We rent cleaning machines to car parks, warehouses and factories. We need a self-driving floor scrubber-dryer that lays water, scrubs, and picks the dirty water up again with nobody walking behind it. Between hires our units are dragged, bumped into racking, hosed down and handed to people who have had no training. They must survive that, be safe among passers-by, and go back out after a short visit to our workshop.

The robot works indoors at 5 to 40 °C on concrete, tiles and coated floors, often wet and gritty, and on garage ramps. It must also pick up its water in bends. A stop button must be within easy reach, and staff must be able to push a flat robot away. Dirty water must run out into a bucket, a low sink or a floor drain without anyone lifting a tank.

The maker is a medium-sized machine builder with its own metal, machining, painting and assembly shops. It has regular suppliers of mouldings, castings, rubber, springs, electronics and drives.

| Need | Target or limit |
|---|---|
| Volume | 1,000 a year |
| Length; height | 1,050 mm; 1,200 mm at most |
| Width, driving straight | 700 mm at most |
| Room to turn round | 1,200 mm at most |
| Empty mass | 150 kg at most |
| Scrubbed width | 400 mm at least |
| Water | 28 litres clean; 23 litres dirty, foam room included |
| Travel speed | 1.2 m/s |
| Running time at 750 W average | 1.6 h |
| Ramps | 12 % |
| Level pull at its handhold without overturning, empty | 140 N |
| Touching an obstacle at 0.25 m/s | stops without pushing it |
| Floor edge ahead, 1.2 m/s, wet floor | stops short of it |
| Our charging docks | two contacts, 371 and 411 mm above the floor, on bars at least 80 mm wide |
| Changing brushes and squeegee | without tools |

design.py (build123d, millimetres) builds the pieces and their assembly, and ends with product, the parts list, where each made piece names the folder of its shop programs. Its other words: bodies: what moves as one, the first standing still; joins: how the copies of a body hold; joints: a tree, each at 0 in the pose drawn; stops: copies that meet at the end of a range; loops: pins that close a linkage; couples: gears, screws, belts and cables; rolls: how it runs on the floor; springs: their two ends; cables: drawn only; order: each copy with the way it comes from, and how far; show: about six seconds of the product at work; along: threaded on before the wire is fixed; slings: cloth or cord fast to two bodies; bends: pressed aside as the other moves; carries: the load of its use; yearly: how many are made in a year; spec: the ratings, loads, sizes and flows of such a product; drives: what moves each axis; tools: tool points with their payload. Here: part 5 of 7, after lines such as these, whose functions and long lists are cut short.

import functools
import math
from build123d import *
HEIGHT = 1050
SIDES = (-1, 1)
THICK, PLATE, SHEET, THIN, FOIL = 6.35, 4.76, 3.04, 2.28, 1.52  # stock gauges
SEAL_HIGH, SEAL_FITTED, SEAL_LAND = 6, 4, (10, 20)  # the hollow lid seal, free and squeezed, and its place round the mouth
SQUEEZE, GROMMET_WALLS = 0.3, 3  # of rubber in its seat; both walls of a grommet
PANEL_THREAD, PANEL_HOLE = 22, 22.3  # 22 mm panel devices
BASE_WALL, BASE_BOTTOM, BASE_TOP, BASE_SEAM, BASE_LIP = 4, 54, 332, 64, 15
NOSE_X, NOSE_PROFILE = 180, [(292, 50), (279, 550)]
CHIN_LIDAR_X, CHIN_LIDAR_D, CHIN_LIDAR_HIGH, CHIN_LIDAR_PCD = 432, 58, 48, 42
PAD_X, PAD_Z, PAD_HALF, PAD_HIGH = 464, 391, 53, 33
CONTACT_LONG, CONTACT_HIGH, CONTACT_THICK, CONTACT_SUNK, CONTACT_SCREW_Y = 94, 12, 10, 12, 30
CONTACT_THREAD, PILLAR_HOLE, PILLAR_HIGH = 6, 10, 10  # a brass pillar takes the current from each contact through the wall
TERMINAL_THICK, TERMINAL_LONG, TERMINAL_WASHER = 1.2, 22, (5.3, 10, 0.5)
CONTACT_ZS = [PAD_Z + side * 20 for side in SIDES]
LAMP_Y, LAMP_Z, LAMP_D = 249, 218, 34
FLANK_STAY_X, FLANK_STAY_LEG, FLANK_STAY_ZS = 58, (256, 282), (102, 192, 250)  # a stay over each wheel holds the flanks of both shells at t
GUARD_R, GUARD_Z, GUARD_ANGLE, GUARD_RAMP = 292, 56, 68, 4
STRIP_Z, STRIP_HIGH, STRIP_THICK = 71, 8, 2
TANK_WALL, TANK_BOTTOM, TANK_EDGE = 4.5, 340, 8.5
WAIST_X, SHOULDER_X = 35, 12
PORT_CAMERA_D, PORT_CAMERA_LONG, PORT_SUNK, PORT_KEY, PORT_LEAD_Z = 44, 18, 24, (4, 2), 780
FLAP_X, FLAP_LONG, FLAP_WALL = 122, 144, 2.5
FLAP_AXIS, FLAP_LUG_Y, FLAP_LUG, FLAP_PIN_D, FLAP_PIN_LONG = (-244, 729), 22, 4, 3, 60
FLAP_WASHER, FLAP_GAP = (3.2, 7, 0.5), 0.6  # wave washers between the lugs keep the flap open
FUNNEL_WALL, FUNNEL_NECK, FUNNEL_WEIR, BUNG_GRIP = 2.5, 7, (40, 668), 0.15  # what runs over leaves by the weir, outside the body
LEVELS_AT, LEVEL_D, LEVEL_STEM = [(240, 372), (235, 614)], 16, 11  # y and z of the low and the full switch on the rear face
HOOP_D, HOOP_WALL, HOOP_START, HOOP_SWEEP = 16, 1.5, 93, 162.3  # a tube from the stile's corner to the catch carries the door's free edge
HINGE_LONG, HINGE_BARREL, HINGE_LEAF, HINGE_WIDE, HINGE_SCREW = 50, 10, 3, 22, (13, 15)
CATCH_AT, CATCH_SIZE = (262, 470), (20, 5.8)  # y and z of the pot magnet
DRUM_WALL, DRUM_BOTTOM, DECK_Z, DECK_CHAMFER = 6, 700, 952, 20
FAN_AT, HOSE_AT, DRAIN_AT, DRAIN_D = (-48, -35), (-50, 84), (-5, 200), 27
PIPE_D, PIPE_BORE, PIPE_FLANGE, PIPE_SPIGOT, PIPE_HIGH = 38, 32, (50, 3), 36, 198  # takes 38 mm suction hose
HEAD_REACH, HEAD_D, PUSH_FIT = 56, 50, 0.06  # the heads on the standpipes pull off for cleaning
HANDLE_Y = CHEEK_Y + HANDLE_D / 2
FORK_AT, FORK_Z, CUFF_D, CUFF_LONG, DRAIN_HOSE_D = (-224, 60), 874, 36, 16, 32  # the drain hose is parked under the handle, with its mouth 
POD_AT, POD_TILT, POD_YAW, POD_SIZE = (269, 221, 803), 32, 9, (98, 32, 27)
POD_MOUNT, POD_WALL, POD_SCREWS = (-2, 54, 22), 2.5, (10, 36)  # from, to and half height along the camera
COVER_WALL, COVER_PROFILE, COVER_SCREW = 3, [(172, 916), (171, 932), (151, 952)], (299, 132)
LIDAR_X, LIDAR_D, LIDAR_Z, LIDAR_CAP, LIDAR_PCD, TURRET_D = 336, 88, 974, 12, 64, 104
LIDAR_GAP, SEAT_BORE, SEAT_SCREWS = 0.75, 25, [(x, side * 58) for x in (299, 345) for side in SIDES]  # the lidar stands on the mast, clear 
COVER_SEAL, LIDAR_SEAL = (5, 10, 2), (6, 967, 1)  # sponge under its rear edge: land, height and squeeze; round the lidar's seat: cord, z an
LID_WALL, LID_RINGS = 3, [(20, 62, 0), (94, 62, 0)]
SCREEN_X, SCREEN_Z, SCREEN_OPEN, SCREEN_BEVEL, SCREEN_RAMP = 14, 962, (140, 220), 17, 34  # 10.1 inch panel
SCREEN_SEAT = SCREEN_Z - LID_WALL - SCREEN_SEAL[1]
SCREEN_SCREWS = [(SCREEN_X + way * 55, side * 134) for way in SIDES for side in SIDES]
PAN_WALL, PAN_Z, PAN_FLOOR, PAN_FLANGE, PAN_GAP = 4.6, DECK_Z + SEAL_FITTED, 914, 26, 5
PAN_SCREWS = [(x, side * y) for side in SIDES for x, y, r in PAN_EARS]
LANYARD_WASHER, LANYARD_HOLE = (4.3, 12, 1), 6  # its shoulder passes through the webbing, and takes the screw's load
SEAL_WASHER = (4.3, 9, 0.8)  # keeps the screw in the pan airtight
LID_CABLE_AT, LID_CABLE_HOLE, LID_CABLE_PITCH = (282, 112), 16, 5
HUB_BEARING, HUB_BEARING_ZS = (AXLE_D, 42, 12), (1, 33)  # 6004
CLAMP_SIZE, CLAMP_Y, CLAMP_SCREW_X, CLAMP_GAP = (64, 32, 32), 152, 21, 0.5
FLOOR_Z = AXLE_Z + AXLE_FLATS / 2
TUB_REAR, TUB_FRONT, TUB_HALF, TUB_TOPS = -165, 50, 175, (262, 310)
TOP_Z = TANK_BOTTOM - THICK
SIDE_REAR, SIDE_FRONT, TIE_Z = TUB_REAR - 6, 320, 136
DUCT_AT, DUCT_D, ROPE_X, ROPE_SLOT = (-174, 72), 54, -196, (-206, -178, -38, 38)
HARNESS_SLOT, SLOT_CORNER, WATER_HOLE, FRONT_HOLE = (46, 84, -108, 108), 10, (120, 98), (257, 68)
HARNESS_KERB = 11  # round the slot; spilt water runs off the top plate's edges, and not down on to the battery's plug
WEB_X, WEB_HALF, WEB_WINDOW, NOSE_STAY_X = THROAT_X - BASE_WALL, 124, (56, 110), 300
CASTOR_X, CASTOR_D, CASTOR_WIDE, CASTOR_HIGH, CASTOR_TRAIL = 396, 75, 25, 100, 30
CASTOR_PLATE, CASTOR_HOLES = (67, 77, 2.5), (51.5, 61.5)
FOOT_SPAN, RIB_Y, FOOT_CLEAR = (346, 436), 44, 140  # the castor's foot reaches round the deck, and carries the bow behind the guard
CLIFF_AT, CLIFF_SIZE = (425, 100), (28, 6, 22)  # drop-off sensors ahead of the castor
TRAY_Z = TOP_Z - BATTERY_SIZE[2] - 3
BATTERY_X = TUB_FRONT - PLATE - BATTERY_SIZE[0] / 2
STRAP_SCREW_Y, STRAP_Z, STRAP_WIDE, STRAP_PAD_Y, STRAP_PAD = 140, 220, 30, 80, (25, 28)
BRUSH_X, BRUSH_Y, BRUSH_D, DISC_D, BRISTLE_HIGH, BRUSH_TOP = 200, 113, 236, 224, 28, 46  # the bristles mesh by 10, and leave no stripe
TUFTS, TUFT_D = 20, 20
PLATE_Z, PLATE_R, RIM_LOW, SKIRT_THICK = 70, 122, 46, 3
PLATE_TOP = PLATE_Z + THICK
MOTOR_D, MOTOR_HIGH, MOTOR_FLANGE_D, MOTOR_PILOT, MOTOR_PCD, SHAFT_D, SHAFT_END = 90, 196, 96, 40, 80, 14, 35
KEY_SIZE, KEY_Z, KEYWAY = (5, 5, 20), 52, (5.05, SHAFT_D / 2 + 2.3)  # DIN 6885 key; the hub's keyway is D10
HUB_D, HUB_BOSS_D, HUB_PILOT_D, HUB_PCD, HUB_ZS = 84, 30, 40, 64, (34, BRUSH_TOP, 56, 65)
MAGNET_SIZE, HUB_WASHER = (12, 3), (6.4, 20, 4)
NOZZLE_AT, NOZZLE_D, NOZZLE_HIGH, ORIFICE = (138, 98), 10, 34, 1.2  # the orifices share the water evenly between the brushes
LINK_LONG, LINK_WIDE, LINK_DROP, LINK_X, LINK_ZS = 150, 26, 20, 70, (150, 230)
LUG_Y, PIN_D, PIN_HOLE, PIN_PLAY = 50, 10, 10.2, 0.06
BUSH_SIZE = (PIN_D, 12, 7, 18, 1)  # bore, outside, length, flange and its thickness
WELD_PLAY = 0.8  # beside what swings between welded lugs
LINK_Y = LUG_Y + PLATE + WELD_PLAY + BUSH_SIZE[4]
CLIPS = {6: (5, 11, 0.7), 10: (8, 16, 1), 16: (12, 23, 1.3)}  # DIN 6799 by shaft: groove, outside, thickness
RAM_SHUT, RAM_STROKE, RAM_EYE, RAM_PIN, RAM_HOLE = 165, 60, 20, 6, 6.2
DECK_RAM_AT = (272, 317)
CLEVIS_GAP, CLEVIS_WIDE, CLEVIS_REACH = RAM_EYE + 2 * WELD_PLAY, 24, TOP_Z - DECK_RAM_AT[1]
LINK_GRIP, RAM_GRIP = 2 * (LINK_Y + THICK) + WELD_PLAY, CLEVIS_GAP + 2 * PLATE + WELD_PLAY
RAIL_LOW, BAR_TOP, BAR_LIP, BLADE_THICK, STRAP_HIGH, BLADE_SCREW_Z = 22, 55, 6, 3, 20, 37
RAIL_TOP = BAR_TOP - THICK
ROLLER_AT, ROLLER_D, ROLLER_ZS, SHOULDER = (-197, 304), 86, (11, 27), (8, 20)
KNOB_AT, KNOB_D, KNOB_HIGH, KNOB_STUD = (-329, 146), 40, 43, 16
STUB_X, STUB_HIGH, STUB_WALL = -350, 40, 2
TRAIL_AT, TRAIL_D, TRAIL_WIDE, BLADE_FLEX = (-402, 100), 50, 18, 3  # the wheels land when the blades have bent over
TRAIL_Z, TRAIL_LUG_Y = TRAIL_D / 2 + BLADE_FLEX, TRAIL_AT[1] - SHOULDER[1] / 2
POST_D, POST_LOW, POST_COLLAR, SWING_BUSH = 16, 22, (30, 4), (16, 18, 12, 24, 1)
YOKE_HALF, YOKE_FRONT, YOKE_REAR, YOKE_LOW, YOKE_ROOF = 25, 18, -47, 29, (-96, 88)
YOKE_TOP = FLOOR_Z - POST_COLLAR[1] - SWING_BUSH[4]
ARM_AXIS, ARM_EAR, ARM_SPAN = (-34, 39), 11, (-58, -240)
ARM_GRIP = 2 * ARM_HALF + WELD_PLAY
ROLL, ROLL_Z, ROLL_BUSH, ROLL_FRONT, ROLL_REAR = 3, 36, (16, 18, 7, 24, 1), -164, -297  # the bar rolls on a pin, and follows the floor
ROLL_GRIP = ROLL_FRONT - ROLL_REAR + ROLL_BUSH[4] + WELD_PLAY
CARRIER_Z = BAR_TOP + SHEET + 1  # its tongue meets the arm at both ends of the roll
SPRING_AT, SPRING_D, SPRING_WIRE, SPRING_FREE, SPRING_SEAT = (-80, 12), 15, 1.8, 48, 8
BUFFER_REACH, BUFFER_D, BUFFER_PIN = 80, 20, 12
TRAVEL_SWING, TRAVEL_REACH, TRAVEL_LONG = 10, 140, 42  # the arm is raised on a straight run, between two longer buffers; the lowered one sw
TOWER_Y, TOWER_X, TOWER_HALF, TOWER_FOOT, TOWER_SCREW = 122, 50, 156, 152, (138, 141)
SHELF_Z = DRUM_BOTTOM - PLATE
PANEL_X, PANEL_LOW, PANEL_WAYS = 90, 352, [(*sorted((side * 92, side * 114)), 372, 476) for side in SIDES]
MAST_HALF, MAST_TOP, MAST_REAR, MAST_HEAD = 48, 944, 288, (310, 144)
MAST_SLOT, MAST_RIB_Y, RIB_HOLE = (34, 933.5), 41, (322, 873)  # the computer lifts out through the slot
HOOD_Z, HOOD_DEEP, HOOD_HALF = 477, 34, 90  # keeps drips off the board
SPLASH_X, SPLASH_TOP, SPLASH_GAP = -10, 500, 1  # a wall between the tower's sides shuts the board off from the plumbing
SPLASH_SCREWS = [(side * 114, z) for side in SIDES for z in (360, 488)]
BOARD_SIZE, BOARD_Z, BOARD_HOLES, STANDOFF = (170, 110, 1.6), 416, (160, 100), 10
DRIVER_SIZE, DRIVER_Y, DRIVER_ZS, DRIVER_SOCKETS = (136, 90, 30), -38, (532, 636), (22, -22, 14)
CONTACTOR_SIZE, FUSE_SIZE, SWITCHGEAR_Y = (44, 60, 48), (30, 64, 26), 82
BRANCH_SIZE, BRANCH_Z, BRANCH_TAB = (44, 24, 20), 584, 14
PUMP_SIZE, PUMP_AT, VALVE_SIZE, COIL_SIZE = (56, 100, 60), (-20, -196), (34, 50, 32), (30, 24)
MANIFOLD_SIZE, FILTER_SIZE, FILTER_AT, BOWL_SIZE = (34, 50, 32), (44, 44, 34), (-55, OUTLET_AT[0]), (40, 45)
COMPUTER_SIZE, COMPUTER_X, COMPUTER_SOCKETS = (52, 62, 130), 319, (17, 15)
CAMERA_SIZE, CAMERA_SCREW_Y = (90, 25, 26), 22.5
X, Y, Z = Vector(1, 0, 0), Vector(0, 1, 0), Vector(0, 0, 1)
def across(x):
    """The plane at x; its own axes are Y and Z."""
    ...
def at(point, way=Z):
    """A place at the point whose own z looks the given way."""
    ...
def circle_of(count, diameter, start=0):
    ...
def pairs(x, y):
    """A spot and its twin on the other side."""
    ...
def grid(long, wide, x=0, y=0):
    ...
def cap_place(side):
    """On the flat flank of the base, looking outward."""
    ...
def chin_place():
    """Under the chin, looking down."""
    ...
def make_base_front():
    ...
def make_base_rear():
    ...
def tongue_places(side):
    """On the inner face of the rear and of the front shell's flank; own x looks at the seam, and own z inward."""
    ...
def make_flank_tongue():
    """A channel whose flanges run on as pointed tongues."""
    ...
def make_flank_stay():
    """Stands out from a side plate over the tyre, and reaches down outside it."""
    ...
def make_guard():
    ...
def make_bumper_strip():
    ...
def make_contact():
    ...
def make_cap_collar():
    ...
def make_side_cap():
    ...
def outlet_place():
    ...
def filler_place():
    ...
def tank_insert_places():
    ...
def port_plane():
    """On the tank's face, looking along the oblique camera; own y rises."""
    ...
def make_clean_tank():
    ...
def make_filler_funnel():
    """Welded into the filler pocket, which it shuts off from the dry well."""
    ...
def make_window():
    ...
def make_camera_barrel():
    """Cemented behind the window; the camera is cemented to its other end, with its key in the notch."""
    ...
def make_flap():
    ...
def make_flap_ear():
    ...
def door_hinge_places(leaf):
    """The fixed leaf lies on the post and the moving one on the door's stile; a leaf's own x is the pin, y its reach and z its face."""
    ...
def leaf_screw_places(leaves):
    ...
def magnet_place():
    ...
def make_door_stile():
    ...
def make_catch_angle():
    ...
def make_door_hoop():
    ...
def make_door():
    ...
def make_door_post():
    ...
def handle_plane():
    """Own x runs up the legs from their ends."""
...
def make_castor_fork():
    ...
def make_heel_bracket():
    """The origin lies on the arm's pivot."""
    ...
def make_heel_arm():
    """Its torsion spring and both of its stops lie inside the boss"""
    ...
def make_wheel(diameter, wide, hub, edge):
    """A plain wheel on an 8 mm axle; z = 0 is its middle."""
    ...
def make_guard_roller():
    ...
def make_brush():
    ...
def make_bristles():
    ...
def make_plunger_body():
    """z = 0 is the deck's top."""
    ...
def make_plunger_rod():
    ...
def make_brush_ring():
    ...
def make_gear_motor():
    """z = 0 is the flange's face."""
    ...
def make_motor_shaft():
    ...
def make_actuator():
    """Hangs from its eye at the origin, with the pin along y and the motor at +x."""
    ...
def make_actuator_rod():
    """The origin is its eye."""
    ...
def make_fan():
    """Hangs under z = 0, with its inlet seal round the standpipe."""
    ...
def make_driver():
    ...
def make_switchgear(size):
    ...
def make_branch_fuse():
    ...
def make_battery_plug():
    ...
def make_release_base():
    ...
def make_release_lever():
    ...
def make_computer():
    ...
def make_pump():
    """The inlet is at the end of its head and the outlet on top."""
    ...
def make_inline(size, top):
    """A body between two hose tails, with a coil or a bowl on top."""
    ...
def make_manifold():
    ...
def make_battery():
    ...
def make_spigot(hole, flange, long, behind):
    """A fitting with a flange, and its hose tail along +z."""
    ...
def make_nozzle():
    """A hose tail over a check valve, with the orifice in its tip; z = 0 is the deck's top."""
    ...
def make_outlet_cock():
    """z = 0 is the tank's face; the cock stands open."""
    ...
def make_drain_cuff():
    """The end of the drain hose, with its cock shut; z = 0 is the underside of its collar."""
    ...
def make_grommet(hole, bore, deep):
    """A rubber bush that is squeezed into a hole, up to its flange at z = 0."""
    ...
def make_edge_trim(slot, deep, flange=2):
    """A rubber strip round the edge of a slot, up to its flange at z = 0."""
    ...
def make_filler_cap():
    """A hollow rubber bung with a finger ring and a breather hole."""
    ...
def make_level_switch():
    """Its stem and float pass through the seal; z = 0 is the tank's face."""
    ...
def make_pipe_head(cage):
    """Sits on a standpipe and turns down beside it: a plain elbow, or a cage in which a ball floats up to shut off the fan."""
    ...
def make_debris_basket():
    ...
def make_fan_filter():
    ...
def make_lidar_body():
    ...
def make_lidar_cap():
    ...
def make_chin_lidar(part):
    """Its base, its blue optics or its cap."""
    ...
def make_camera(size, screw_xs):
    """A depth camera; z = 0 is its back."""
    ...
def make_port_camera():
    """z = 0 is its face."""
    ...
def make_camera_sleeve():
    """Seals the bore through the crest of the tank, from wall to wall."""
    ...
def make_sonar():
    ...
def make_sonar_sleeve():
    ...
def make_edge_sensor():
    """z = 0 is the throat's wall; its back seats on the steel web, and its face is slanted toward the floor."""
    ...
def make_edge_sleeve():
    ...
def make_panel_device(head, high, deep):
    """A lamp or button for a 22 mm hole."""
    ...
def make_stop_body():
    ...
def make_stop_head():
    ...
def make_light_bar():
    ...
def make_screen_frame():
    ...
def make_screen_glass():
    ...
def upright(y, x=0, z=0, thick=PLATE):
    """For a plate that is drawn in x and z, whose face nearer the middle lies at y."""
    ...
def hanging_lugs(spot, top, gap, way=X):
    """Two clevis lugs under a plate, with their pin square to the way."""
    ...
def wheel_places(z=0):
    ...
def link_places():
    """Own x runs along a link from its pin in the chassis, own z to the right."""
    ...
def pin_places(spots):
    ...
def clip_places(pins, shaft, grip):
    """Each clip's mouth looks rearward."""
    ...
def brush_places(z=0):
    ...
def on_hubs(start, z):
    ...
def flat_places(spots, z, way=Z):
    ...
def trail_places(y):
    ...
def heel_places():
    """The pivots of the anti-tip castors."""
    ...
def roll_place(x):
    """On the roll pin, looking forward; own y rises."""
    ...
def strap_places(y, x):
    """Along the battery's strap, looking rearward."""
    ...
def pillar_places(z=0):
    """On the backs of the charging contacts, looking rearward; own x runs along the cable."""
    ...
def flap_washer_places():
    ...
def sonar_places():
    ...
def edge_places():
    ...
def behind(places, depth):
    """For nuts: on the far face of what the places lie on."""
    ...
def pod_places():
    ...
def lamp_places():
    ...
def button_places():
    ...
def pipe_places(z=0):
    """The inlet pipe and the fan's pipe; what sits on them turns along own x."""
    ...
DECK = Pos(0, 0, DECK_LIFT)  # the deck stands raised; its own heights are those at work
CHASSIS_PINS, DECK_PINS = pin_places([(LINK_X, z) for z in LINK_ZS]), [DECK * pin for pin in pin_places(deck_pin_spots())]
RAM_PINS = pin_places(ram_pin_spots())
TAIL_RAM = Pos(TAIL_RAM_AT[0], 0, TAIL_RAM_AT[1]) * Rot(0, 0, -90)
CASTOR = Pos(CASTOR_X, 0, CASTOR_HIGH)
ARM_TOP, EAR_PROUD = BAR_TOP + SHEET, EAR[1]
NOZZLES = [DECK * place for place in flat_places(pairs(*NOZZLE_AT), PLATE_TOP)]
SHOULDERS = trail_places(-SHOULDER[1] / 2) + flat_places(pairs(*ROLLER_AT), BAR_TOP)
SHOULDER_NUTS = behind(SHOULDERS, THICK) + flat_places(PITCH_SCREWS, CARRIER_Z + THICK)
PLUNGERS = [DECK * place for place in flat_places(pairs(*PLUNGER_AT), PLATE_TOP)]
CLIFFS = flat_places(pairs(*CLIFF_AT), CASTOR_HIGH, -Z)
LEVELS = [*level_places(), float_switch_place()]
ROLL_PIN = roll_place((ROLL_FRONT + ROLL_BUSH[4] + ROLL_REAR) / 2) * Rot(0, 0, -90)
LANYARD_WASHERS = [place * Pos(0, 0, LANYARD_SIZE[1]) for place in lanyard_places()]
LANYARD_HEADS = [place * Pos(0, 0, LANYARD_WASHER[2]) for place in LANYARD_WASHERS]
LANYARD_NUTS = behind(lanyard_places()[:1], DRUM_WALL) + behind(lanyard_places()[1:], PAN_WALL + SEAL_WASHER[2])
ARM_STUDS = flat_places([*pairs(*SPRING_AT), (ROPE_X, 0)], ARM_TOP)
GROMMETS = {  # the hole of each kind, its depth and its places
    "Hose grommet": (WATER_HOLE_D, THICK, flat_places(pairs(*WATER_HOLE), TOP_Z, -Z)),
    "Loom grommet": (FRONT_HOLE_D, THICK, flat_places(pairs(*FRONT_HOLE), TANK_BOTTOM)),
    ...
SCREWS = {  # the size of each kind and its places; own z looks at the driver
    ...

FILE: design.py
    "Seat screw": ("ISO7380 M4x8", flat_places(SEAT_SCREWS, MAST_TOP + SHEET)),
    "Cover screw": ("ISO7380 M4x8", flat_places(pairs(*COVER_SCREW), MAST_TOP + COVER_WALL)),
    "Screen screw": ("TAPPING 3.5x13", flat_places(SCREEN_SCREWS, SCREEN_SEAT - 2, -Z)),
    "Pan screw": ("TAPPING 3.5x13", flat_places(PAN_SCREWS, PAN_Z, -Z)),
    "Lanyard screw": ("ISO7380 M4x16", LANYARD_HEADS),
    "Lid leaf screw": ("ISO7380 M4x8", leaf_screw_places(lid_hinge_places("moving"))),
    "Lid hinge screw": ("ISO7380 M4x10", leaf_screw_places(lid_hinge_places("fixed"))),
    "Door leaf screw": ("ISO7380 M4x12", leaf_screw_places(door_hinge_places("moving"))),
    "Door hinge screw": ("ISO7380 M4x8", leaf_screw_places(door_hinge_places("fixed"))),
    "Magnet screw": ("ISO7380 M4x8", [place * Pos(0, 0, 2) for place in (magnet_place(), lid_catch_place())]),
    "Keeper screw": ("TAPPING 3.5x9.5", [keeper_place() * Pos(0, 0, 2)]),
}


def lined(kind):
    hole, deep, places = GROMMETS[kind]
    return [(place, make_grommet(hole, hole - GROMMET_WALLS, deep)) for place in places]


def fitted(kind):
    size, places = SCREWS[kind]
    return [(place, make_screw(size)) for place in places]


if __name__ == "__main__":
    side_plate, link_lug, clevis, foot_rib, axle_clamp = make_side_plate(), make_link_lug(), make_clevis_lug(), make_foot_rib(), make_axle_clamp()
    link, deck_lug, lift_lug, link_pin, brush_hub, wheel_lug = make_link(), make_deck_lug(), make_lift_lug(), make_link_pin(), make_brush_hub(), make_wheel_lug()
    nose_stay, nose_tie, (pump_place, filter_place, lever_place) = make_nose_stay(), make_nose_tie(), [place for place, size in water_boxes()]
    tower_side, mast_rib, standpipe, insert, stator, brush = make_tower_side(), make_mast_rib(), make_standpipe(), make_insert(6), make_hub_stator(), make_brush()
    bristles, bulkhead, carrier_lug, handle_boss = make_bristles(), make_bulkhead(), make_carrier_lug(), make_handle_boss()
    skirt_band, knee, small_wheel = make_skirt_band(), make_knee(), make_wheel(TRAIL_D, TRAIL_WIDE, SHOULDER[1] - 0.4, 2)
    actuator, actuator_rod, fixed_leaf, moving_leaf = make_actuator(), make_actuator_rod(), make_hinge("fixed"), make_hinge("moving")
    flank_stay, flank_tongue = make_flank_stay(), make_flank_tongue()
    bearings = [place for z in HUB_BEARING_ZS for place in wheel_places(z)]
    assembly = Compound(children=[
        Location() * make_tub(),  # Tub-1
        *[upright(side * TUB_HALF) * side_plate for side in SIDES],  # Side plate
        *[Plane((FLANK_STAY_X - side * SHEET / 2, 0, 0), Y * side, X * side).location * flank_stay for side in SIDES],  # Flank stay
        Location((0, 0, TOP_Z)) * make_top_plate(),  # Top plate-1
        across(WEB_X - PLATE).location * make_nose_web(),  # Nose web-1
        Location((0, 0, CASTOR_HIGH)) * make_castor_foot(),  # Castor foot-1
        Location((NOSE_X, 0, 0)) * make_bow(),  # Bow-1
        *[upright(side * RIB_Y, WEB_X, CASTOR_HIGH + THICK) * foot_rib for side in SIDES],  # Foot rib
        *[upright(side * RIB_Y) * nose_stay for side in SIDES],  # Nose stay
        *[place * nose_tie for place in (Pos(0, 0, TIE_Z + PLATE) * Rot(180, 0, 0), Pos(0, 0, TIE_Z))],  # Nose tie
        *[upright(side * LUG_Y) * link_lug for side in SIDES],  # Link lug
        *[place * clevis for place in hanging_lugs((DECK_RAM_AT[0], 0), TOP_Z, CLEVIS_GAP) + hanging_lugs((ROPE_X, 0), SHELF_Z, RAM_EYE, Y)[1:]],  # Clevis lug
        Location() * make_swing_post(),  # Swing post-1
        *[place * make_swing_stop() for place in flat_places(buffer_spots(), FLOOR_Z)],  # Swing stop
        *[place * make_ring(BUFFER_PIN - 2 * SQUEEZE, BUFFER_D, BUFFER_D) for place in flat_places(buffer_spots(), FLOOR_Z, -Z)],  # Buffer
        *[place * make_travel_stop() for place in flat_places(travel_buffer_spots(), FLOOR_Z)],  # Travel stop
        *[place * make_ring(BUFFER_PIN - 2 * SQUEEZE, BUFFER_D, TRAVEL_LONG) for place in flat_places(travel_buffer_spots(), FLOOR_Z, -Z)],  # Travel buffer
        Location() * make_battery_tray(),  # Battery tray-1
        dock_place() * make_battery_plug(),  # Battery plug-1

        *[place * make_hub_axle() for place in wheel_places()],  # Hub axle
        *[place * stator for place in wheel_places()],  # Hub stator
        *[place * make_hub_brake() for place in wheel_places()],  # Hub brake
        *[place * make_bearing_ring(False) for place in bearings],  # Bearing inner ring
        *[place * make_bearing_ring(True) for place in bearings],  # Bearing outer ring
        *[place * make_hub_rim() for place in wheel_places()],  # Hub rim
        *[place * make_hub_magnets() for place in wheel_places()],  # Hub magnets
        *[place * make_hub_cover() for place in wheel_places()],  # Hub cover
        *[place * make_tyre() for place in wheel_places()],  # Tyre
        *[Pos(0, side * CLAMP_Y, FLOOR_Z - CLAMP_GAP) * axle_clamp for side in SIDES],  # Axle clamp
        *[place * make_lock_nut(8) for place in flat_places(clamp_screw_spots(), FLOOR_Z + PLATE)],  # Axle nut
        CASTOR * make_castor_plate(),  # Castor plate-1
        CASTOR * make_castor_fork(),  # Castor fork-1
        CASTOR * at(CASTOR_AXLE, Y) * make_wheel(CASTOR_D, CASTOR_WIDE, 31.6, 3),  # Castor wheel-1
        *[place * make_lock_nut(8) for place in behind(SCREWS["Castor screw"][1], CASTOR_PLATE[2] + THICK)],  # Castor nut
        *[place * make_heel_bracket() for place in heel_places()],  # Heel bracket
        *[place * make_heel_arm() for place in heel_places()],  # Heel arm
        *[place * at(HEEL_AXLE, Y) * small_wheel for place in heel_places()],  # Heel wheel
        Location((BATTERY_X, 0, TRAY_Z)) * make_battery(),  # Battery-1
        Plane((TUB_REAR, 0, STRAP_Z), Y, -X).location * make_battery_strap(),  # Battery strap-1
        *[place * make_strap_pad() for place in behind(strap_places(STRAP_PAD_Y, 0), 0)],  # Battery pad
        *[place * make_panel_device(*CLIFF_SIZE) for place in CLIFFS],  # Cliff sensor

        DECK * Pos(BRUSH_X, 0, PLATE_Z) * make_deck_plate(),  # Deck plate-1
        DECK * Pos(BRUSH_X, 0, 0) * make_deck_rim(),  # Deck rim-1
        DECK * Pos(BRUSH_X, 0, 0) * make_skirt(),  # Skirt-1
        *[DECK * Pos(BRUSH_X, 0, 0) * Rot(0, 0, turn_by) * skirt_band for turn_by in (180, 0)],  # Skirt band
        *[DECK * upright(side * LUG_Y) * deck_lug for side in SIDES],  # Deck lug

        *[DECK * upright(side * CLEVIS_GAP / 2, DECK_RAM_AT[0], PLATE_TOP) * lift_lug for side in SIDES],  # Lift lug
        *[place * Pos(0, 0, run) * link for place in link_places() for run in (LINK_Y, -LINK_Y - THICK)],  # Link
        *[place * Pos(LINK_LONG / 2, 0, 0) * make_link_tube() for place in link_places()],  # Link tube
        *[place * at((run, 0, side * LINK_Y), -Z * side) * make_bush(BUSH_SIZE) for place in link_places() for side in (1, -1) for run in (0, LINK_LONG)],  # Link bush
        *[place * link_pin for place in CHASSIS_PINS + DECK_PINS],  # Link pin
        *[place * make_e_clip(PIN_D) for place in clip_places(CHASSIS_PINS + DECK_PINS, PIN_D, LINK_GRIP)],  # Link clip
        Location((DECK_RAM_AT[0], 0, DECK_RAM_AT[1])) * actuator,  # Deck actuator-1
        Location(RAM_PINS[1].position) * actuator_rod,  # Deck actuator rod-1
        *[place * make_actuator_pin() for place in RAM_PINS],  # Actuator pin
        *[place * make_e_clip(RAM_PIN) for place in clip_places(RAM_PINS, RAM_PIN, RAM_GRIP)],  # Actuator clip
        *[place * make_gear_motor() for place in brush_places(PLATE_TOP)],  # Brush motor
        *[place * make_motor_shaft() for place in brush_places(PLATE_TOP)],  # Brush motor shaft
        *[place * make_key() for place in brush_places(KEY_Z)],  # Key
        *[place * brush_hub for place in brush_places()],  # Brush hub
        *[place * make_ring(*HUB_WASHER) for place in brush_places(HUB_ZS[0] - HUB_WASHER[2])],  # Hub washer
        *[place * make_round(*MAGNET_SIZE) for place in on_hubs(60, BRUSH_TOP + MAGNET_SIZE[1])],  # Hub magnet
        *[place * make_drive_stud() for place in on_hubs(0, BRUSH_TOP)],  # Drive stud
        *[place * brush for place in brush_places()],  # Brush
        *[place * Rot(0, 0, k * 180 / TUFTS) * bristles for k, place in enumerate(brush_places())],  # Bristles
        *[place * make_brush_ring() for place in brush_places()],  # Brush ring
        *[place * make_nozzle() for place in NOZZLES],  # Nozzle
        *[place * make_nut(NOZZLE_D, 14, 4) for place in behind(NOZZLES, THICK)],  # Nozzle nut
        *[place * make_plunger_body() for place in PLUNGERS],  # Plunger
        *[place * make_plunger_rod() for place in PLUNGERS],  # Plunger rod

        Location() * make_yoke(),  # Yoke-1
        *[place * make_bush(SWING_BUSH) for place in (at((0, 0, YOKE_TOP)), at((0, 0, YOKE_LOW), -Z))],  # Swing bush
        Location((0, 0, post_groove() - CLIPS[POST_D][2])) * make_e_clip(POST_D),  # Post clip-1
        Location() * make_arm(),  # Squeegee arm-1
        *[roll_place(x) * bulkhead for x in (ROLL_FRONT - THICK, ARM_SPAN[1])],  # Bulkhead
        *[place * make_bush(ROLL_BUSH) for place in (roll_place(ROLL_FRONT), *behind([roll_place(ARM_SPAN[1])], 0))],  # Roll bush
        Location((0, 0, CARRIER_Z)) * make_carrier(),  # Carrier-1
        *[roll_place(x) * carrier_lug for x in (ARM_SPAN[1] - ROLL_BUSH[4] - WELD_PLAY / 2 - THICK, ROLL_REAR)],  # Carrier lug
        ROLL_PIN * make_roll_pin(),  # Roll pin-1
        *[place * make_e_clip(POST_D) for place in clip_places([ROLL_PIN], POST_D, ROLL_GRIP)],  # Roll clip
        pin_places([ARM_AXIS])[0] * make_arm_pin(),  # Arm pin-1
        *[place * make_e_clip(PIN_D) for place in clip_places(pin_places([ARM_AXIS]), PIN_D, ARM_GRIP)],  # Arm clip
        *[place * make_spring() for place in flat_places(pairs(*SPRING_AT), ARM_TOP)],  # Spring
        ARM_STUDS[2] * make_eye_bolt(),  # Eye bolt-1
        *[place * make_lock_nut(6) for place in behind(ARM_STUDS, SHEET)],  # Arm nut
        Location((0, 0, RAIL_TOP)) * make_squeegee_plate(),  # Squeegee plate-1
        Location() * make_rear_rail(),  # Rear rail-1
        Location() * make_front_rail(),  # Front rail-1
        Location() * make_rear_blade(),  # Rear blade-1
        Location() * make_front_blade(),  # Front blade-1
        Location() * make_rear_strap(),  # Rear strap-1
        Location() * make_front_strap(),  # Front strap-1
        Location((STUB_X, 0, BAR_TOP)) * make_hose_stub(),  # Hose stub-1
        *[upright(side * (TRAIL_LUG_Y - THICK), TRAIL_AT[0], TRAIL_Z, THICK) * wheel_lug for side in SIDES],  # Wheel lug
        *[place * small_wheel for place in trail_places(0)],  # Support wheel
        *[place * make_guard_roller() for place in flat_places(pairs(*ROLLER_AT), BAR_TOP + 0.1)],  # Guard roller
        *[place * make_shoulder_screw() for place in SHOULDERS],  # Shoulder screw
        *[place * make_nut(6, 10, 3) for place in SHOULDER_NUTS],  # Jam nut
        *[place * make_star_knob() for place in flat_places(pairs(*KNOB_AT), CARRIER_Z + THICK)],  # Star knob
        TAIL_RAM * actuator,  # Squeegee actuator-1
        TAIL_RAM * Pos(0, 0, -RAM_SHUT - RAM_STROKE) * actuator_rod,  # Squeegee actuator rod-1
        behind(SCREWS["Actuator bolt"][1], RAM_EYE + PLATE)[0] * make_lock_nut(6),  # Actuator nut-1

        *[Pos(TOWER_X, 0, 0) * Rot(0, 0, turn_by) * tower_side for turn_by in (180, 0)],  # Tower side
        Location((0, 0, SHELF_Z)) * make_shelf(),  # Shelf-1
        across(PANEL_X).location * make_panel(),  # Panel-1
        Location((0, 0, HOOD_Z)) * make_drip_hood(),  # Drip hood-1
        *[upright(side * (MAST_RIB_Y + SHEET), thick=SHEET) * knee for side in SIDES],  # Knee
        Location() * make_pod_stay(),  # Right pod stay-1
        Location() * make_left_pod_stay(),  # Left pod stay-1
        *[panel_place(y, z) * make_standoff(4, 7, PANEL_X - SPLASH_X) for y, z in SPLASH_SCREWS],  # Splash pillar
        across(SPLASH_X - FOIL).location * make_splash_wall(),  # Splash wall-1
        Location() * make_mast(),  # Mast-1
        *[upright(side * MAST_RIB_Y, thick=SHEET) * mast_rib for side in SIDES],  # Mast rib
        *[panel_place(y, z) * make_standoff(3, 5.5, STANDOFF) for y, z in grid(*BOARD_HOLES, 0, BOARD_Z)],  # Standoff
        panel_place(0, BOARD_Z, STANDOFF) * make_power_board(),  # Power board-1
        panel_place(DRIVER_Y, DRIVER_ZS[0]) * make_driver(),  # Wheel driver-1
        panel_place(DRIVER_Y, DRIVER_ZS[1]) * make_driver(),  # Brush driver-1
        panel_place(SWITCHGEAR_Y, DRIVER_ZS[0]) * make_switchgear(FUSE_SIZE),  # Main fuse-1
        panel_place(SWITCHGEAR_Y, BRANCH_Z) * make_branch_fuse(),  # Branch fuse-1
        panel_place(SWITCHGEAR_Y, DRIVER_ZS[1]) * make_switchgear(CONTACTOR_SIZE),  # Contactor-1
        Location((COMPUTER_X, 0, DRUM_BOTTOM)) * make_computer(),  # Computer-1
        camera_place() * make_camera(CAMERA_SIZE, (-CAMERA_SCREW_Y, CAMERA_SCREW_Y)),  # Front camera-1
        Location((*FAN_AT, SHELF_Z)) * make_fan(),  # Vacuum fan-1
        pump_place * make_pump(),  # Pump-1
        valve_places()[0] * make_inline(VALVE_SIZE, COIL_SIZE),  # Water valve-1
        valve_places()[1] * make_manifold(),  # Manifold-1
        filter_place * make_inline(FILTER_SIZE, BOWL_SIZE),  # Water filter-1
        lever_place * make_release_base(),  # Brake release-1
        lever_place * make_release_lever(),  # Brake release lever-1
        Pos(0, 0, TANK_BOTTOM) * make_edge_trim(HARNESS_SLOT, THICK, HARNESS_KERB),  # Harness trim-1
        *[across(PANEL_X + PLATE).location * Pos(way[0] - PANEL_WAYS[0][0], 0) * make_edge_trim(PANEL_WAYS[0], PLATE) for way in PANEL_WAYS],  # Panel trim

        Location() * make_recovery_tank(),  # Recovery tank-1
        *[place * standpipe for place in pipe_places()],  # Standpipe
        pipe_places(PIPE_HIGH)[0] * make_pipe_head(False),  # Inlet elbow-1
        pipe_places(PIPE_HIGH)[1] * make_pipe_head(True),  # Float cage-1
        pipe_places(PIPE_HIGH)[0] * Pos(HEAD_REACH, 0, 0) * make_debris_basket(),  # Debris basket-1
        pipe_places(PIPE_HIGH)[1] * Pos(HEAD_REACH, 0, 0) * make_fan_filter(),  # Fan filter-1
        at((*DRAIN_AT, DRUM_BOTTOM), -Z) * make_spigot(DRAIN_D, 36, 30, DRUM_WALL),  # Drain spigot-1
        *[place * make_level_switch() for place in LEVELS],  # Level switch
        *[place * make_grommet(LEVEL_D, LEVEL_STEM - 2 * SQUEEZE, 7.5) for place in LEVELS],  # Switch seal
        *[place * insert for place in drum_insert_places() + tank_insert_places()],  # Insert
        *[place * make_insert(4) for place in [*small_insert_places(), magnet_place()]],  # Small insert
        Location() * make_inlay(),  # Right inlay-1
        Location() * make_left_inlay(),  # Left inlay-1
        *[place * handle_boss for place in handle_boss_places()],  # Handle boss
        *[place * make_leg_plug() for place in handle_boss_places()],  # Leg plug
        Location() * make_handle_stay(),  # Handle stay-1
        Location((0, 0, FORK_Z)) * make_hose_fork(),  # Hose fork-1
        Location((*FORK_AT, FORK_Z + PLATE), (0, 0, 180)) * make_drain_cuff(),  # Drain cuff-1
        handle_plane().location * make_handle(),  # Handle-1
        *[handle_plane().location * Plane((0, side * HANDLE_Y, 0), -Y * side, -X).location * make_handle_tip() for side in SIDES],  # Handle tip
        Location() * make_band(),  # Band-1
        *[place * make_light_bar() for place in bar_places()],  # Light bar
        pod_places()[0] * make_pod_mount(),  # Right pod mount-1
        pod_places()[1] * make_left_pod_mount(),  # Left pod mount-1
        *[place * make_camera(POD_SIZE, POD_SCREWS) for place in pod_places()],  # Side camera
        Location() * make_top_cover(),  # Top cover-1
        Location() * make_cover_seal(),  # Cover seal-1
        Location((LIDAR_X, 0, LIDAR_SEAL[1])) * make_lidar_seal(),  # Lidar seal-1
        Location((*LID_CABLE_AT, DECK_Z)) * make_lid_grommet(),  # Lid grommet-1
        Location((LIDAR_X, 0, MAST_TOP)) * make_lidar_plate(),  # Lidar plate-1
        Location((LIDAR_X, 0, LIDAR_Z)) * make_lidar_seat(),  # Lidar seat-1
        Location((LIDAR_X, 0, LIDAR_Z)) * make_lidar_body(),  # Lidar-1
        Location((LIDAR_X, 0, HEIGHT - LIDAR_CAP)) * make_lidar_cap(),  # Lidar cap-1

        Location() * make_clean_tank(),  # Clean tank-1
        port_plane().offset(-PORT_SUNK).location * make_port_camera(),  # Oblique camera-1
        port_plane().location * make_camera_barrel(),  # Camera barrel-1
        Location() * make_camera_sleeve(),  # Camera sleeve-1
        Location() * make_window(),  # Window-1
        outlet_place() * make_outlet_cock(),  # Outlet cock-1
        Location() * make_filler_funnel(),  # Filler funnel-1
        filler_place() * Pos(0, 0, FUNNEL_WALL) * make_filler_cap(),  # Filler cap-1
        Location() * make_flap_ear(),  # Flap ear-1
        Location() * make_flap(),  # Flap-1
        at((FLAP_X - FLAP_PIN_LONG / 2, *FLAP_AXIS), X) * make_round(FLAP_PIN_D, FLAP_PIN_LONG),  # Flap pin-1
        *[place * make_ring(*FLAP_WASHER) for place in flap_washer_places()],  # Flap washer
        Location() * make_door_post(),  # Door post-1
        Location() * make_door(),  # Door-1
        Location() * make_door_stile(),  # Door stile-1
        Location() * make_catch_angle(),  # Catch angle-1
        Location((WAIST_X, 0, CATCH_AT[1]), (0, 0, HOOP_START)) * make_door_hoop(),  # Door hoop-1
        *[place * fixed_leaf for place in door_hinge_places("fixed")],  # Door hinge
        *[place * moving_leaf for place in door_hinge_places("moving")],  # Door hinge leaf
        magnet_place() * make_door_magnet(),  # Door magnet-1
        *[place * make_lock_nut(4) for place in behind(SCREWS["Door leaf screw"][1], HINGE_LEAF + THIN)],  # Stile nut

        Location() * make_base_front(),  # Base front-1
        Location() * make_base_rear(),  # Base rear-1
        *[place * flank_tongue for side in SIDES for place in tongue_places(side)],  # Flank tongue
        Location((NOSE_X, 0, GUARD_Z)) * make_guard(),  # Guard-1
        Location((NOSE_X, 0, STRIP_Z)) * make_bumper_strip(),  # Bumper strip-1
        *[Plane((PAD_X - CONTACT_SUNK, 0, z), -Z, X).location * make_contact() for z in CONTACT_ZS],  # Charging contact
        *[place * make_terminal_pillar() for place in pillar_places()],  # Terminal pillar
        *[place * make_ring_terminal() for place in pillar_places(PILLAR_HIGH)],  # Ring terminal
        *[place * make_ring(*TERMINAL_WASHER) for place in pillar_places(PILLAR_HIGH + TERMINAL_THICK)],  # Terminal washer
        *[cap_place(side) * make_cap_collar() for side in SIDES],  # Cap collar
        *[cap_place(side) * Rot(0, 0, 90 - 90 * side) * make_side_cap() for side in SIDES],  # Side cap
        *[place * make_panel_device(LAMP_D, 8, 26) for place in lamp_places()],  # Lamp
        *[place * make_sonar_sleeve() for place in sonar_places()],  # Sonar sleeve
        *[place * make_sonar() for place in sonar_places()],  # Sonar
        *[place * make_edge_sleeve() for place in edge_places()],  # Edge sleeve
        *[place * make_edge_sensor() for place in edge_places()],  # Edge sensor
        chin_place() * make_chin_lidar("base"),  # Chin lidar-1
        chin_place() * make_chin_lidar("optics"),  # Chin lidar optics-1
        chin_place() * make_chin_lidar("cap"),  # Chin lidar cap-1

        Location() * make_lid(),  # Lid-1
        Location() * make_lid_pan(),  # Lid pan-1
        Location() * make_lid_bar(),  # Lid bar-1
        Location((0, 0, PAN_Z - SEAL_HIGH)) * make_lid_gasket(),  # Lid gasket-1
        lid_catch_place() * make_door_magnet(),  # Lid magnet-1
        keeper_place() * make_door_magnet(),  # Lid keeper-1
        *[place * fixed_leaf for place in lid_hinge_places("fixed")],  # Lid hinge
        *[place * moving_leaf for place in lid_hinge_places("moving")],  # Lid hinge leaf
        *[place * make_lanyard_washer() for place in LANYARD_WASHERS],  # Lanyard washer
        *[place * make_lock_nut(4) for place in LANYARD_NUTS],  # Lanyard nut
        behind(lanyard_places(), PAN_WALL)[1] * make_ring(*SEAL_WASHER),  # Seal washer-1
        Location() * make_lanyard(),  # Lid lanyard-1
        Location((0, 0, SCREEN_Z - LID_WALL)) * make_screen_seal(),  # Screen seal-1
        Location() * make_screen_frame(),  # Screen-1
        Location() * make_screen_glass(),  # Screen glass-1
        button_places()[0] * make_stop_body(),  # Stop button-1
        button_places()[0] * make_stop_head(),  # Stop button head-1
        button_places()[1] * make_panel_device(25, 2, 30),  # Start button-1
        *[place * make_ring(PANEL_THREAD, 27, 6) for place in behind(lamp_places(), BASE_WALL) + behind(button_places(), LID_WALL) + behind(CLIFFS + PLUNGERS, THICK)],  # Panel nut

        *[place * grommet for place, grommet in lined("Hose grommet")],  # Hose grommet
        *[place * grommet for place, grommet in lined("Loom grommet")],  # Loom grommet
        *[place * grommet for place, grommet in lined("Shelf grommet")],  # Shelf grommet
        *[place * grommet for place, grommet in lined("Tower grommet")],  # Tower grommet
        *[place * grommet for place, grommet in lined("Pod grommet")],  # Pod grommet
        *[place * grommet for place, grommet in lined("Web grommet")],  # Web grommet
        *[place * grommet for place, grommet in lined("Rib grommet")],  # Rib grommet
        *[place * grommet for place, grommet in lined("Camera grommet")],  # Camera grommet
        *[place * grommet for place, grommet in lined("Duct grommet")],  # Duct grommet
        *[place * grommet for place, grommet in lined("Cap grommet")],  # Cap grommet
        *[place * grommet for place, grommet in lined("Bow grommet")],  # Bow grommet
        *[place * grommet for place, grommet in lined("Foot grommet")],  # Foot grommet
        *[place * grommet for place, grommet in lined("Lidar grommet")],  # Lidar grommet
        *[place * screw for place, screw in fitted("Axle screw")],  # Axle screw
        *[place * screw for place, screw in fitted("Castor screw")],  # Castor screw
        *[place * screw for place, screw in fitted("Heel screw")],  # Heel screw
        *[place * screw for place, screw in fitted("Skirt screw")],  # Skirt screw
        *[place * screw for place, screw in fitted("Motor screw")],  # Motor screw
        *[place * screw for place, screw in fitted("Hub screw")],  # Hub screw
        *[place * screw for place, screw in fitted("Spring stud")],  # Spring stud
        *[place * screw for place, screw in fitted("Pitch screw")],  # Pitch screw
        *[place * screw for place, screw in fitted("Rear blade screw")],  # Rear blade screw
        *[place * screw for place, screw in fitted("Front blade screw")],  # Front blade screw
        *[place * screw for place, screw in fitted("Plug screw")],  # Plug screw
        *[place * screw for place, screw in fitted("Strap screw")],  # Strap screw
        *[place * screw for place, screw in fitted("Pump screw")],  # Pump screw
        *[place * screw for place, screw in fitted("Valve screw")],  # Valve screw
        *[place * screw for place, screw in fitted("Splash screw")],  # Splash screw
        *[place * screw for place, screw in fitted("Tower screw")],  # Tower screw
        *[place * screw for place, screw in fitted("Panel screw")],  # Panel screw
        *[place * screw for place, screw in fitted("Board screw")],  # Board screw
        *[place * screw for place, screw in fitted("Fan screw")],  # Fan screw
        *[place * screw for place, screw in fitted("Actuator bolt")],  # Actuator bolt
        *[place * screw for place, screw in fitted("Computer screw")],  # Computer screw
        *[place * screw for place, screw in fitted("Camera screw")],  # Camera screw
        *[place * screw for place, screw in fitted("Handle screw")],  # Handle screw
        *[place * screw for place, screw in fitted("Stay screw")],  # Stay screw
        *[place * screw for place, screw in fitted("Recovery tank screw")],  # Recovery tank screw
        *[place * screw for place, screw in fitted("Band screw")],  # Band screw
        *[place * screw for place, screw in fitted("Clean tank screw")],  # Clean tank screw
        *[place * screw for place, screw in fitted("Post screw")],  # Post screw
        *[place * screw for place, screw in fitted("Ear screw")],  # Ear screw
        *[place * screw for place, screw in fitted("Contact screw")],  # Contact screw
        *[place * screw for place, screw in fitted("Chin screw")],  # Chin screw
        *[place * screw for place, screw in fitted("Terminal screw")],  # Terminal screw
        *[place * screw for place, screw in fitted("Throat screw")],  # Throat screw
        *[place * screw for place, screw in fitted("Tail screw")],  # Tail screw
        *[place * screw for place, screw in fitted("Pod screw")],  # Pod screw
        *[place * screw for place, screw in fitted("Pod ear screw")],  # Pod ear screw
        *[place * screw for place, screw in fitted("Lidar screw")],  # Lidar screw
        *[place * screw for place, screw in fitted("Seat screw")],  # Seat screw
        *[place * screw for place, screw in fitted("Cover screw")],  # Cover screw
        *[place * screw for place, screw in fitted("Screen screw")],  # Screen screw
        *[place * screw for place, screw in fitted("Pan screw")],  # Pan screw
        *[place * screw for place, screw in fitted("Lanyard screw")],  # Lanyard screw
        *[place * screw for place, screw in fitted("Lid leaf screw")],  # Lid leaf screw
        *[place * screw for place, screw in fitted("Lid hinge screw")],  # Lid hinge screw
        *[place * screw for place, screw in fitted("Door leaf screw")],  # Door leaf screw
        *[place * screw for place, screw in fitted("Door hinge screw")],  # Door hinge screw
        *[place * screw for place, screw in fitted("Magnet screw")],  # Magnet screw
        *[place * screw for place, screw in fitted("Keeper screw")],  # Keeper screw
    ])


# ---------------------------------------------------------------- the product
def copies(name, *numbers):
    """Copies by their numbers; one number stands for all up to it."""
    return [f"{name}-{k}" for k in (numbers if len(numbers) > 1 else range(1, numbers[0] + 1))]


def screws(*kinds):
    return [copy for kind in kinds for copy in copies(kind, len(SCREWS[kind][1]))]


def spot(vector):
    return [round(v, 3) for v in Vector(vector)]

def made(material, finish, *names, **words):
    return {name: {"folder": name.lower().replace(" ", "_"), "material": material, "finish": finish, **words} for name in names}


def bought(what, material, finish, grams=None, **words):
    return {"bought": what, "material": material, "finish": finish, **({"grams": grams} if grams else {}), **words}


def thread(d, start, end, spots=((0, 0),), male=False, pitch=None):
    pitch = pitch or {3: 0.5, 4: 0.7, 5: 0.8, 6: 1}[d]
    return [{"male": male, "d": d, "pitch": pitch, "from": spot((x, y, start)), "to": spot((x, y, end))} for x, y in spots]


def bought_screw(size):
    if not size.startswith("ISO7380-2"):
        return {"bought": size, "finish": "stainless steel"}
    length = int(size.split("x")[-1])
    return bought(f"flanged button head screw M6 x {length}, ISO 7380-2, stainless", STAINLESS, "stainless steel", threads=thread(6, -length, 0, male=True))


GREY, DARK, ORANGE, BLACK, SILVER = "#7b7d81 plastic", "#3a3b3e plastic", "#f28a2b plastic", "#1b1b1d plastic", "#a4a6b1 plastic"
FRAME_PAINT, GREY_PAINT, ORANGE_PAINT = "#2c2d30 paint", "#7b7d81 paint", "#f28a2b paint"
STEEL, STAINLESS, ALUMINIUM = "mild steel S235", "stainless steel 304", "aluminium 6061-T6"
HUB_MOTOR = "brushless hub servo motor 200 mm, 24 V 250 W, 15 N m, with 4096-count encoder, spring brake with hand release, and polyurethane tyre"
GEAR_MOTOR = "brushless planetary gear motor 24 V 200 W, 17:1, 180 rpm, 9 N m, IP65"
DECK_ACTUATOR = "self-locking linear actuator 24 V 40 W, 750 N, 12 mm/s, stroke 60, with end switches"
TAIL_ACTUATOR = "self-locking linear actuator 24 V 25 W, 300 N, 16 mm/s, stroke 60, with end switches"
SWIVEL_CASTOR = "sealed plate castor with 75 x 25 polyurethane wheel, for 75 kg"
DISC_BRUSH = "disc brush 236 on a 224 disc, polypropylene bristles, with steel drive ring"
PLUNGER, RELEASE = "spring-return push plunger 22 mm, stroke 14", "latching release lever for two Bowden cables, with interlock switch"
TOP_LIDAR, CHIN_LIDAR = "16-line lidar 12 V 9 W, Ethernet", "planar lidar 12 V 3 W, 270 degrees"
LID_HINGE, DOOR_HINGE = "torque hinge 50 x 44, 2.5 N m", "torque hinge 50 x 44, 1.5 N m"
HEEL_CASTOR = "sprung fixed castor with 50 x 18 polyurethane wheel, 200 N preload, 320 N at the end of its 20 mm travel"
SCREEN, STOP = "10.1 inch touch screen 12 V 6 W with bonded glass, IP65 at the front", "emergency stop button 22 mm, 30 mm head, twist release, 2 NC, IP65"
PANEL_SCREW = thread(PANEL_THREAD, -14, 0, male=True, pitch=1)

PIECES = {
    **made(STEEL, FRAME_PAINT, "Tub", "Side plate", "Top plate", "Nose web", "Nose stay", "Nose tie", "Castor foot", "Bow", "Foot rib", "Link lug", "Clevis lug", "Swing stop", "Travel stop", "Battery tray", "Battery strap",
           "Deck plate", "Deck rim", "Deck lug", "Lift lug", "Link", "Link tube", "Tower side", "Shelf", "Panel", "Drip hood", "Splash wall", "Knee", "Mast", "Mast rib", "Right pod stay", "Left pod stay", "Lidar plate"),
    **made(STAINLESS, "stainless steel", "Swing post", "Link pin", "Actuator pin", "Roll pin", "Rear strap", "Front strap", "Skirt band"),
    **made("stainless spring steel 301", "stainless steel", "Spring"),
    **made(STAINLESS, "#606265 paint", "Squeegee arm", "Bulkhead", "Carrier", "Carrier lug", "Squeegee plate", "Rear rail", "Front rail", "Hose stub", "Wheel lug"),
    **made(ALUMINIUM, "aluminium", "Axle clamp", "Brush hub", "Yoke", "Lidar seat"),  # anodised
    **made("aluminium 6063-T6", "aluminium", "Lid bar"),
    **made("foam", "#7b7d81 rubber", "Guard"),  # integral-skin polyurethane
    **made(STEEL, GREY_PAINT, "Handle", "Handle stay", "Handle boss", "Hose fork"),
    **made(STEEL, ORANGE_PAINT, "Door post", "Door stile", "Catch angle"),
    **made("brass C360", "brass", "Charging contact"),
    **made("phosphor bronze", "bronze", "Arm pin"),
    **made("rubber NR", "#e8852a rubber", "Rear blade"),
    **made("rubber NR", "#55565a rubber", "Front blade"),
    **made("rubber EPDM", "black rubber", "Skirt"),
    **made("HDPE", ORANGE, "Clean tank", "Filler funnel", "Right inlay", "Left inlay"),
    **made("HDPE", GREY, "Recovery tank", "Standpipe"),
    **made("ABS", GREY, "Base front", "Base rear", "Cap collar", "Handle tip", "Lid", "Lid pan"),
    **made("ABS", ORANGE, "Door", "Flap", "Flap ear"),
    **made("ABS", BLACK, "Band", "Right pod mount", "Left pod mount", "Camera barrel"),
    **made("ABS", DARK, "Side cap"),
    **made("ABS", SILVER, "Top cover"),
    **made("PC", "#29292c plastic", "Window"),  # passes infrared
    **made("FR4", "green plastic", "Power board"),
    **made(STEEL, FRAME_PAINT, "Flank stay"),
    **made(STAINLESS, "stainless steel", "Flank tongue"),
    **made(STEEL, ORANGE_PAINT, "Door hoop"),

    "Hub axle": bought(HUB_MOTOR, "steel", "bright steel", 230),
    "Hub stator": bought(HUB_MOTOR, "steel", "copper", 2500),
    "Hub brake": bought(HUB_MOTOR, "steel", "blackened steel", 750),
    "Bearing inner ring": bought(HUB_MOTOR, "steel", "bright steel", 24),
    "Bearing outer ring": bought(HUB_MOTOR, "steel", "bright steel", 45),
    "Hub rim": bought(HUB_MOTOR, "steel", FRAME_PAINT, 1900),
    "Hub magnets": bought(HUB_MOTOR, "steel", "nickel", 300),
    "Hub cover": bought(HUB_MOTOR, "aluminium", FRAME_PAINT, 320),
    "Tyre": bought(HUB_MOTOR, "rubber", "#f28a2b rubber", 240),
    "Castor plate": bought(SWIVEL_CASTOR, "zinc steel", "zinc steel", 153),
    "Castor fork": bought(SWIVEL_CASTOR, "zinc steel", "zinc steel", 194),
    "Castor wheel": bought(SWIVEL_CASTOR, "PA6", DARK, 87),
    "Heel bracket": bought(HEEL_CASTOR, "zinc steel", "zinc steel", 260),
    "Heel arm": bought(HEEL_CASTOR, "zinc steel", "zinc steel", 130),
    "Heel wheel": bought(HEEL_CASTOR, "PA6", DARK, 36),
    "Brush motor": bought(GEAR_MOTOR, "aluminium", FRAME_PAINT, 4900, threads=thread(6, 0, 12, circle_of(4, MOTOR_PCD, 45))),
    "Brush motor shaft": bought(GEAR_MOTOR, "steel", "bright steel", 210, threads=thread(6, SHAFT_END - PLATE_TOP, SHAFT_END - PLATE_TOP + 14)),
    "Deck actuator": bought(DECK_ACTUATOR, "aluminium", "aluminium", 680),
    "Deck actuator rod": bought(DECK_ACTUATOR, "steel", "stainless steel", 217),
    "Squeegee actuator": bought(TAIL_ACTUATOR, "aluminium", "aluminium", 680),
    "Squeegee actuator rod": bought(TAIL_ACTUATOR, "steel", "stainless steel", 217),
    "Brush": bought(DISC_BRUSH, "PP", "#d9dde2 plastic", 570),
    "Bristles": bought(DISC_BRUSH, "PP bristles", "#d9dde2 plastic", 180),
    "Brush ring": bought(DISC_BRUSH, "steel", "zinc steel", 52),
    "Drive stud": bought("cone-headed locating pin 10, M6 x 10, stainless", STAINLESS, "stainless steel", threads=thread(6, -10, 0, male=True)),
    "Plunger": bought(PLUNGER, "PA6", BLACK, 30, threads=PANEL_SCREW),
    "Plunger rod": bought(PLUNGER, STAINLESS, "stainless steel", 65),
    "Support wheel": bought("wheel 50 x 18, bore 8, polyurethane on nylon", "PA6", DARK, 36),
    "Guard roller": bought("wall roller 86 x 16, bore 8, polyurethane on nylon", "PA6", GREY, 105),
    "Battery": bought("lithium iron phosphate battery 25.6 V 50 Ah with protection board, thermistor, coulomb-counting gauge on CAN, main switch, and a drawer socket with switched charging poles", "steel", "#27354d paint", 12000),
    "Battery plug": bought("floating drawer plug, 2 x 75 A, 2 x 30 A and 4 signal pins, sealed", "PA6", BLACK, 140),
    "Battery pad": bought("rubber buffer 25 x 28 with M6 x 8 stud", "rubber NR", "black rubber", threads=thread(6, -8, 0, male=True)),
    "Brake release": bought(RELEASE, "zinc", "zinc steel", 190),
    "Brake release lever": bought(RELEASE, "zinc steel", "red paint", 70),
    "Wheel driver": bought("two-channel servo driver 24 V, 2 x 30 A peak, CAN, with brake outputs and safe torque off", "aluminium", "blackened steel", 620),
    "Brush driver": bought("three-channel brushless driver 24 V, 3 x 20 A, CAN, with safe torque off", "aluminium", "blackened steel", 620),
    "Main fuse": bought("fuse holder 32 V with a 60 A bolt-down fuse and a 10 A blade fuse for the board", "PA6", "red plastic", 90),
    "Branch fuse": bought("fuse holder 32 V with a 7.5 A blade fuse", "PA6", "red plastic", 25),
    "Contactor": bought("DC contactor 100 A, coil 24 V 5 W", "PA6", BLACK, 430),
    "Computer": bought("fanless navigation computer 24 V 18 W with radio, inertial sensor, and 12 V and USB outputs", "aluminium", "aluminium", 800),
    "Vacuum fan": bought("two-stage brushless bypass vacuum fan 24 V 300 W, 11 kPa, with muffler", "steel", "zinc steel", 2400),
    "Pump": bought("diaphragm metering pump 24 V 15 W, 1.5 l/min, 3 bar", "PP", BLACK, 620),
    "Water valve": bought("solenoid valve 24 V 5 W, normally closed, with 10 mm hose tails", "PP", DARK, 180),
    "Manifold": bought("water manifold, one 10 mm and two 8 mm hose tails", "PP", DARK, 50),
    "Water filter": bought("70-mesh strainer with screw-off bowl and 10 mm hose tails", "PP", DARK, 70),
    "Drain cuff": bought("cuff with quarter-turn cock for a 25 mm drain hose", "PP", BLACK, 60),
    "Inlet elbow": bought("push-fit return elbow with O-ring socket for 38 mm pipe", "HDPE", DARK, 70),
    "Float cage": bought("push-fit ball float shut-off with O-ring socket for 38 mm pipe", "HDPE", DARK, 110),
    "Debris basket": bought("push-on debris basket for a 50 mm outlet", "PP", DARK, 60),
    "Fan filter": bought("washable foam demister sleeve on its frame, for a 50 mm float cage", "PP", DARK, 30),
    "Drain spigot": bought("flush spin-weld tank fitting with 25 mm hose tail", "HDPE", BLACK),
    "Outlet cock": bought("spin-weld tank outlet with quarter-turn cock and 10 mm hose tail", "HDPE", BLACK),
    "Switch seal": bought("top-hat tank grommet 16 x 11", "rubber EPDM", "black rubber"),
    "Lid gasket": bought("self-adhesive hollow sponge seal 10 x 6, 0.06 N/mm at 2 mm, cut to length", "foam", "black rubber", 30),
    "Leg plug": bought("flush rubber hole plug 11 for a 28 mm tube", "rubber EPDM", "#7b7d81 rubber"),
    "Filler cap": bought("vented hollow bung with finger ring for a 35 mm neck", "rubber EPDM", "black rubber"),
    "Panel trim": bought("edge trim, cut to length", "rubber EPDM", "black rubber"),
    "Harness trim": bought(f"edge trim with an upstand of {HARNESS_KERB}, cut to length and bonded at its ends", "rubber EPDM", "black rubber"),
    "Screen seal": bought("self-adhesive closed-cell EPDM sponge tape 6 x 3, cut to length", "foam", "black rubber", 3),
    "Cover seal": bought("self-adhesive closed-cell EPDM sponge strip 8 x 10, cut to length", "foam", "black rubber", 5),
    "Lidar seal": bought("closed-cell EPDM sponge cord ring 86 x 6", "foam", "black rubber", 3),
    "Lid grommet": bought("slit sealing grommet for a 16 mm hole and two 4 mm cables", "rubber EPDM", "black rubber"),
    "Lid lanyard": bought(f"check strap of 15 mm coated polyester webbing, {lanyard_length() + LANYARD_WASHER[1]} between its holes", "polyester webbing", "black fabric", 7, flexible=True),
    "Lanyard washer": bought("shoulder washer 4.3 x 6 x 12, stainless", STAINLESS, "stainless steel"),
    "Edge sleeve": bought("mounting sleeve 28 x 16 of the time-of-flight sensor", "rubber EPDM", "black rubber"),
    "Sonar sleeve": bought("mounting sleeve 40 x 20 of the ultrasonic sensor", "rubber EPDM", "#7b7d81 rubber"),
    "Camera sleeve": bought("sealing sleeve 50 x 44, cut to length on the slant", "rubber EPDM", "black rubber"),
    **{name: bought(f"push-in grommet for a {hole} mm hole", "rubber EPDM", "black rubber") for name, (hole, deep, places) in GROMMETS.items()},
    "Nozzle": bought("nozzle 1.2 mm with 0.2 bar anti-drip check valve, 8 mm hose tail, M10 x 1", "PP", BLACK, threads=thread(NOZZLE_D, -12, 0, male=True, pitch=1)),
    "Nozzle nut": bought("back nut M10 x 1", "PP", BLACK, threads=thread(NOZZLE_D, 0, 4, pitch=1)),
    "Level switch": bought("push-in float level switch, 24 V", "PP", "white plastic", 15),
    "Lidar": bought(TOP_LIDAR, "aluminium", "#242426 plastic", 720, threads=thread(4, 0, 8, circle_of(3, LIDAR_PCD))),
    "Lidar cap": bought(TOP_LIDAR, "aluminium", "#e9e9ec paint", 130),
    "Chin lidar": bought(CHIN_LIDAR, "aluminium", DARK, 90, threads=thread(3, 0, 7, circle_of(3, CHIN_LIDAR_PCD))),
    "Chin lidar optics": bought(CHIN_LIDAR, "PC", "#1673a8 plastic", 60),
    "Chin lidar cap": bought(CHIN_LIDAR, "aluminium", "aluminium", 40),
    "Front camera": bought("depth camera 90 x 25 x 26, USB 5 V 3 W", "aluminium", BLACK, 75, threads=thread(4, 0, 8, [(side * CAMERA_SCREW_Y, 0) for side in SIDES])),
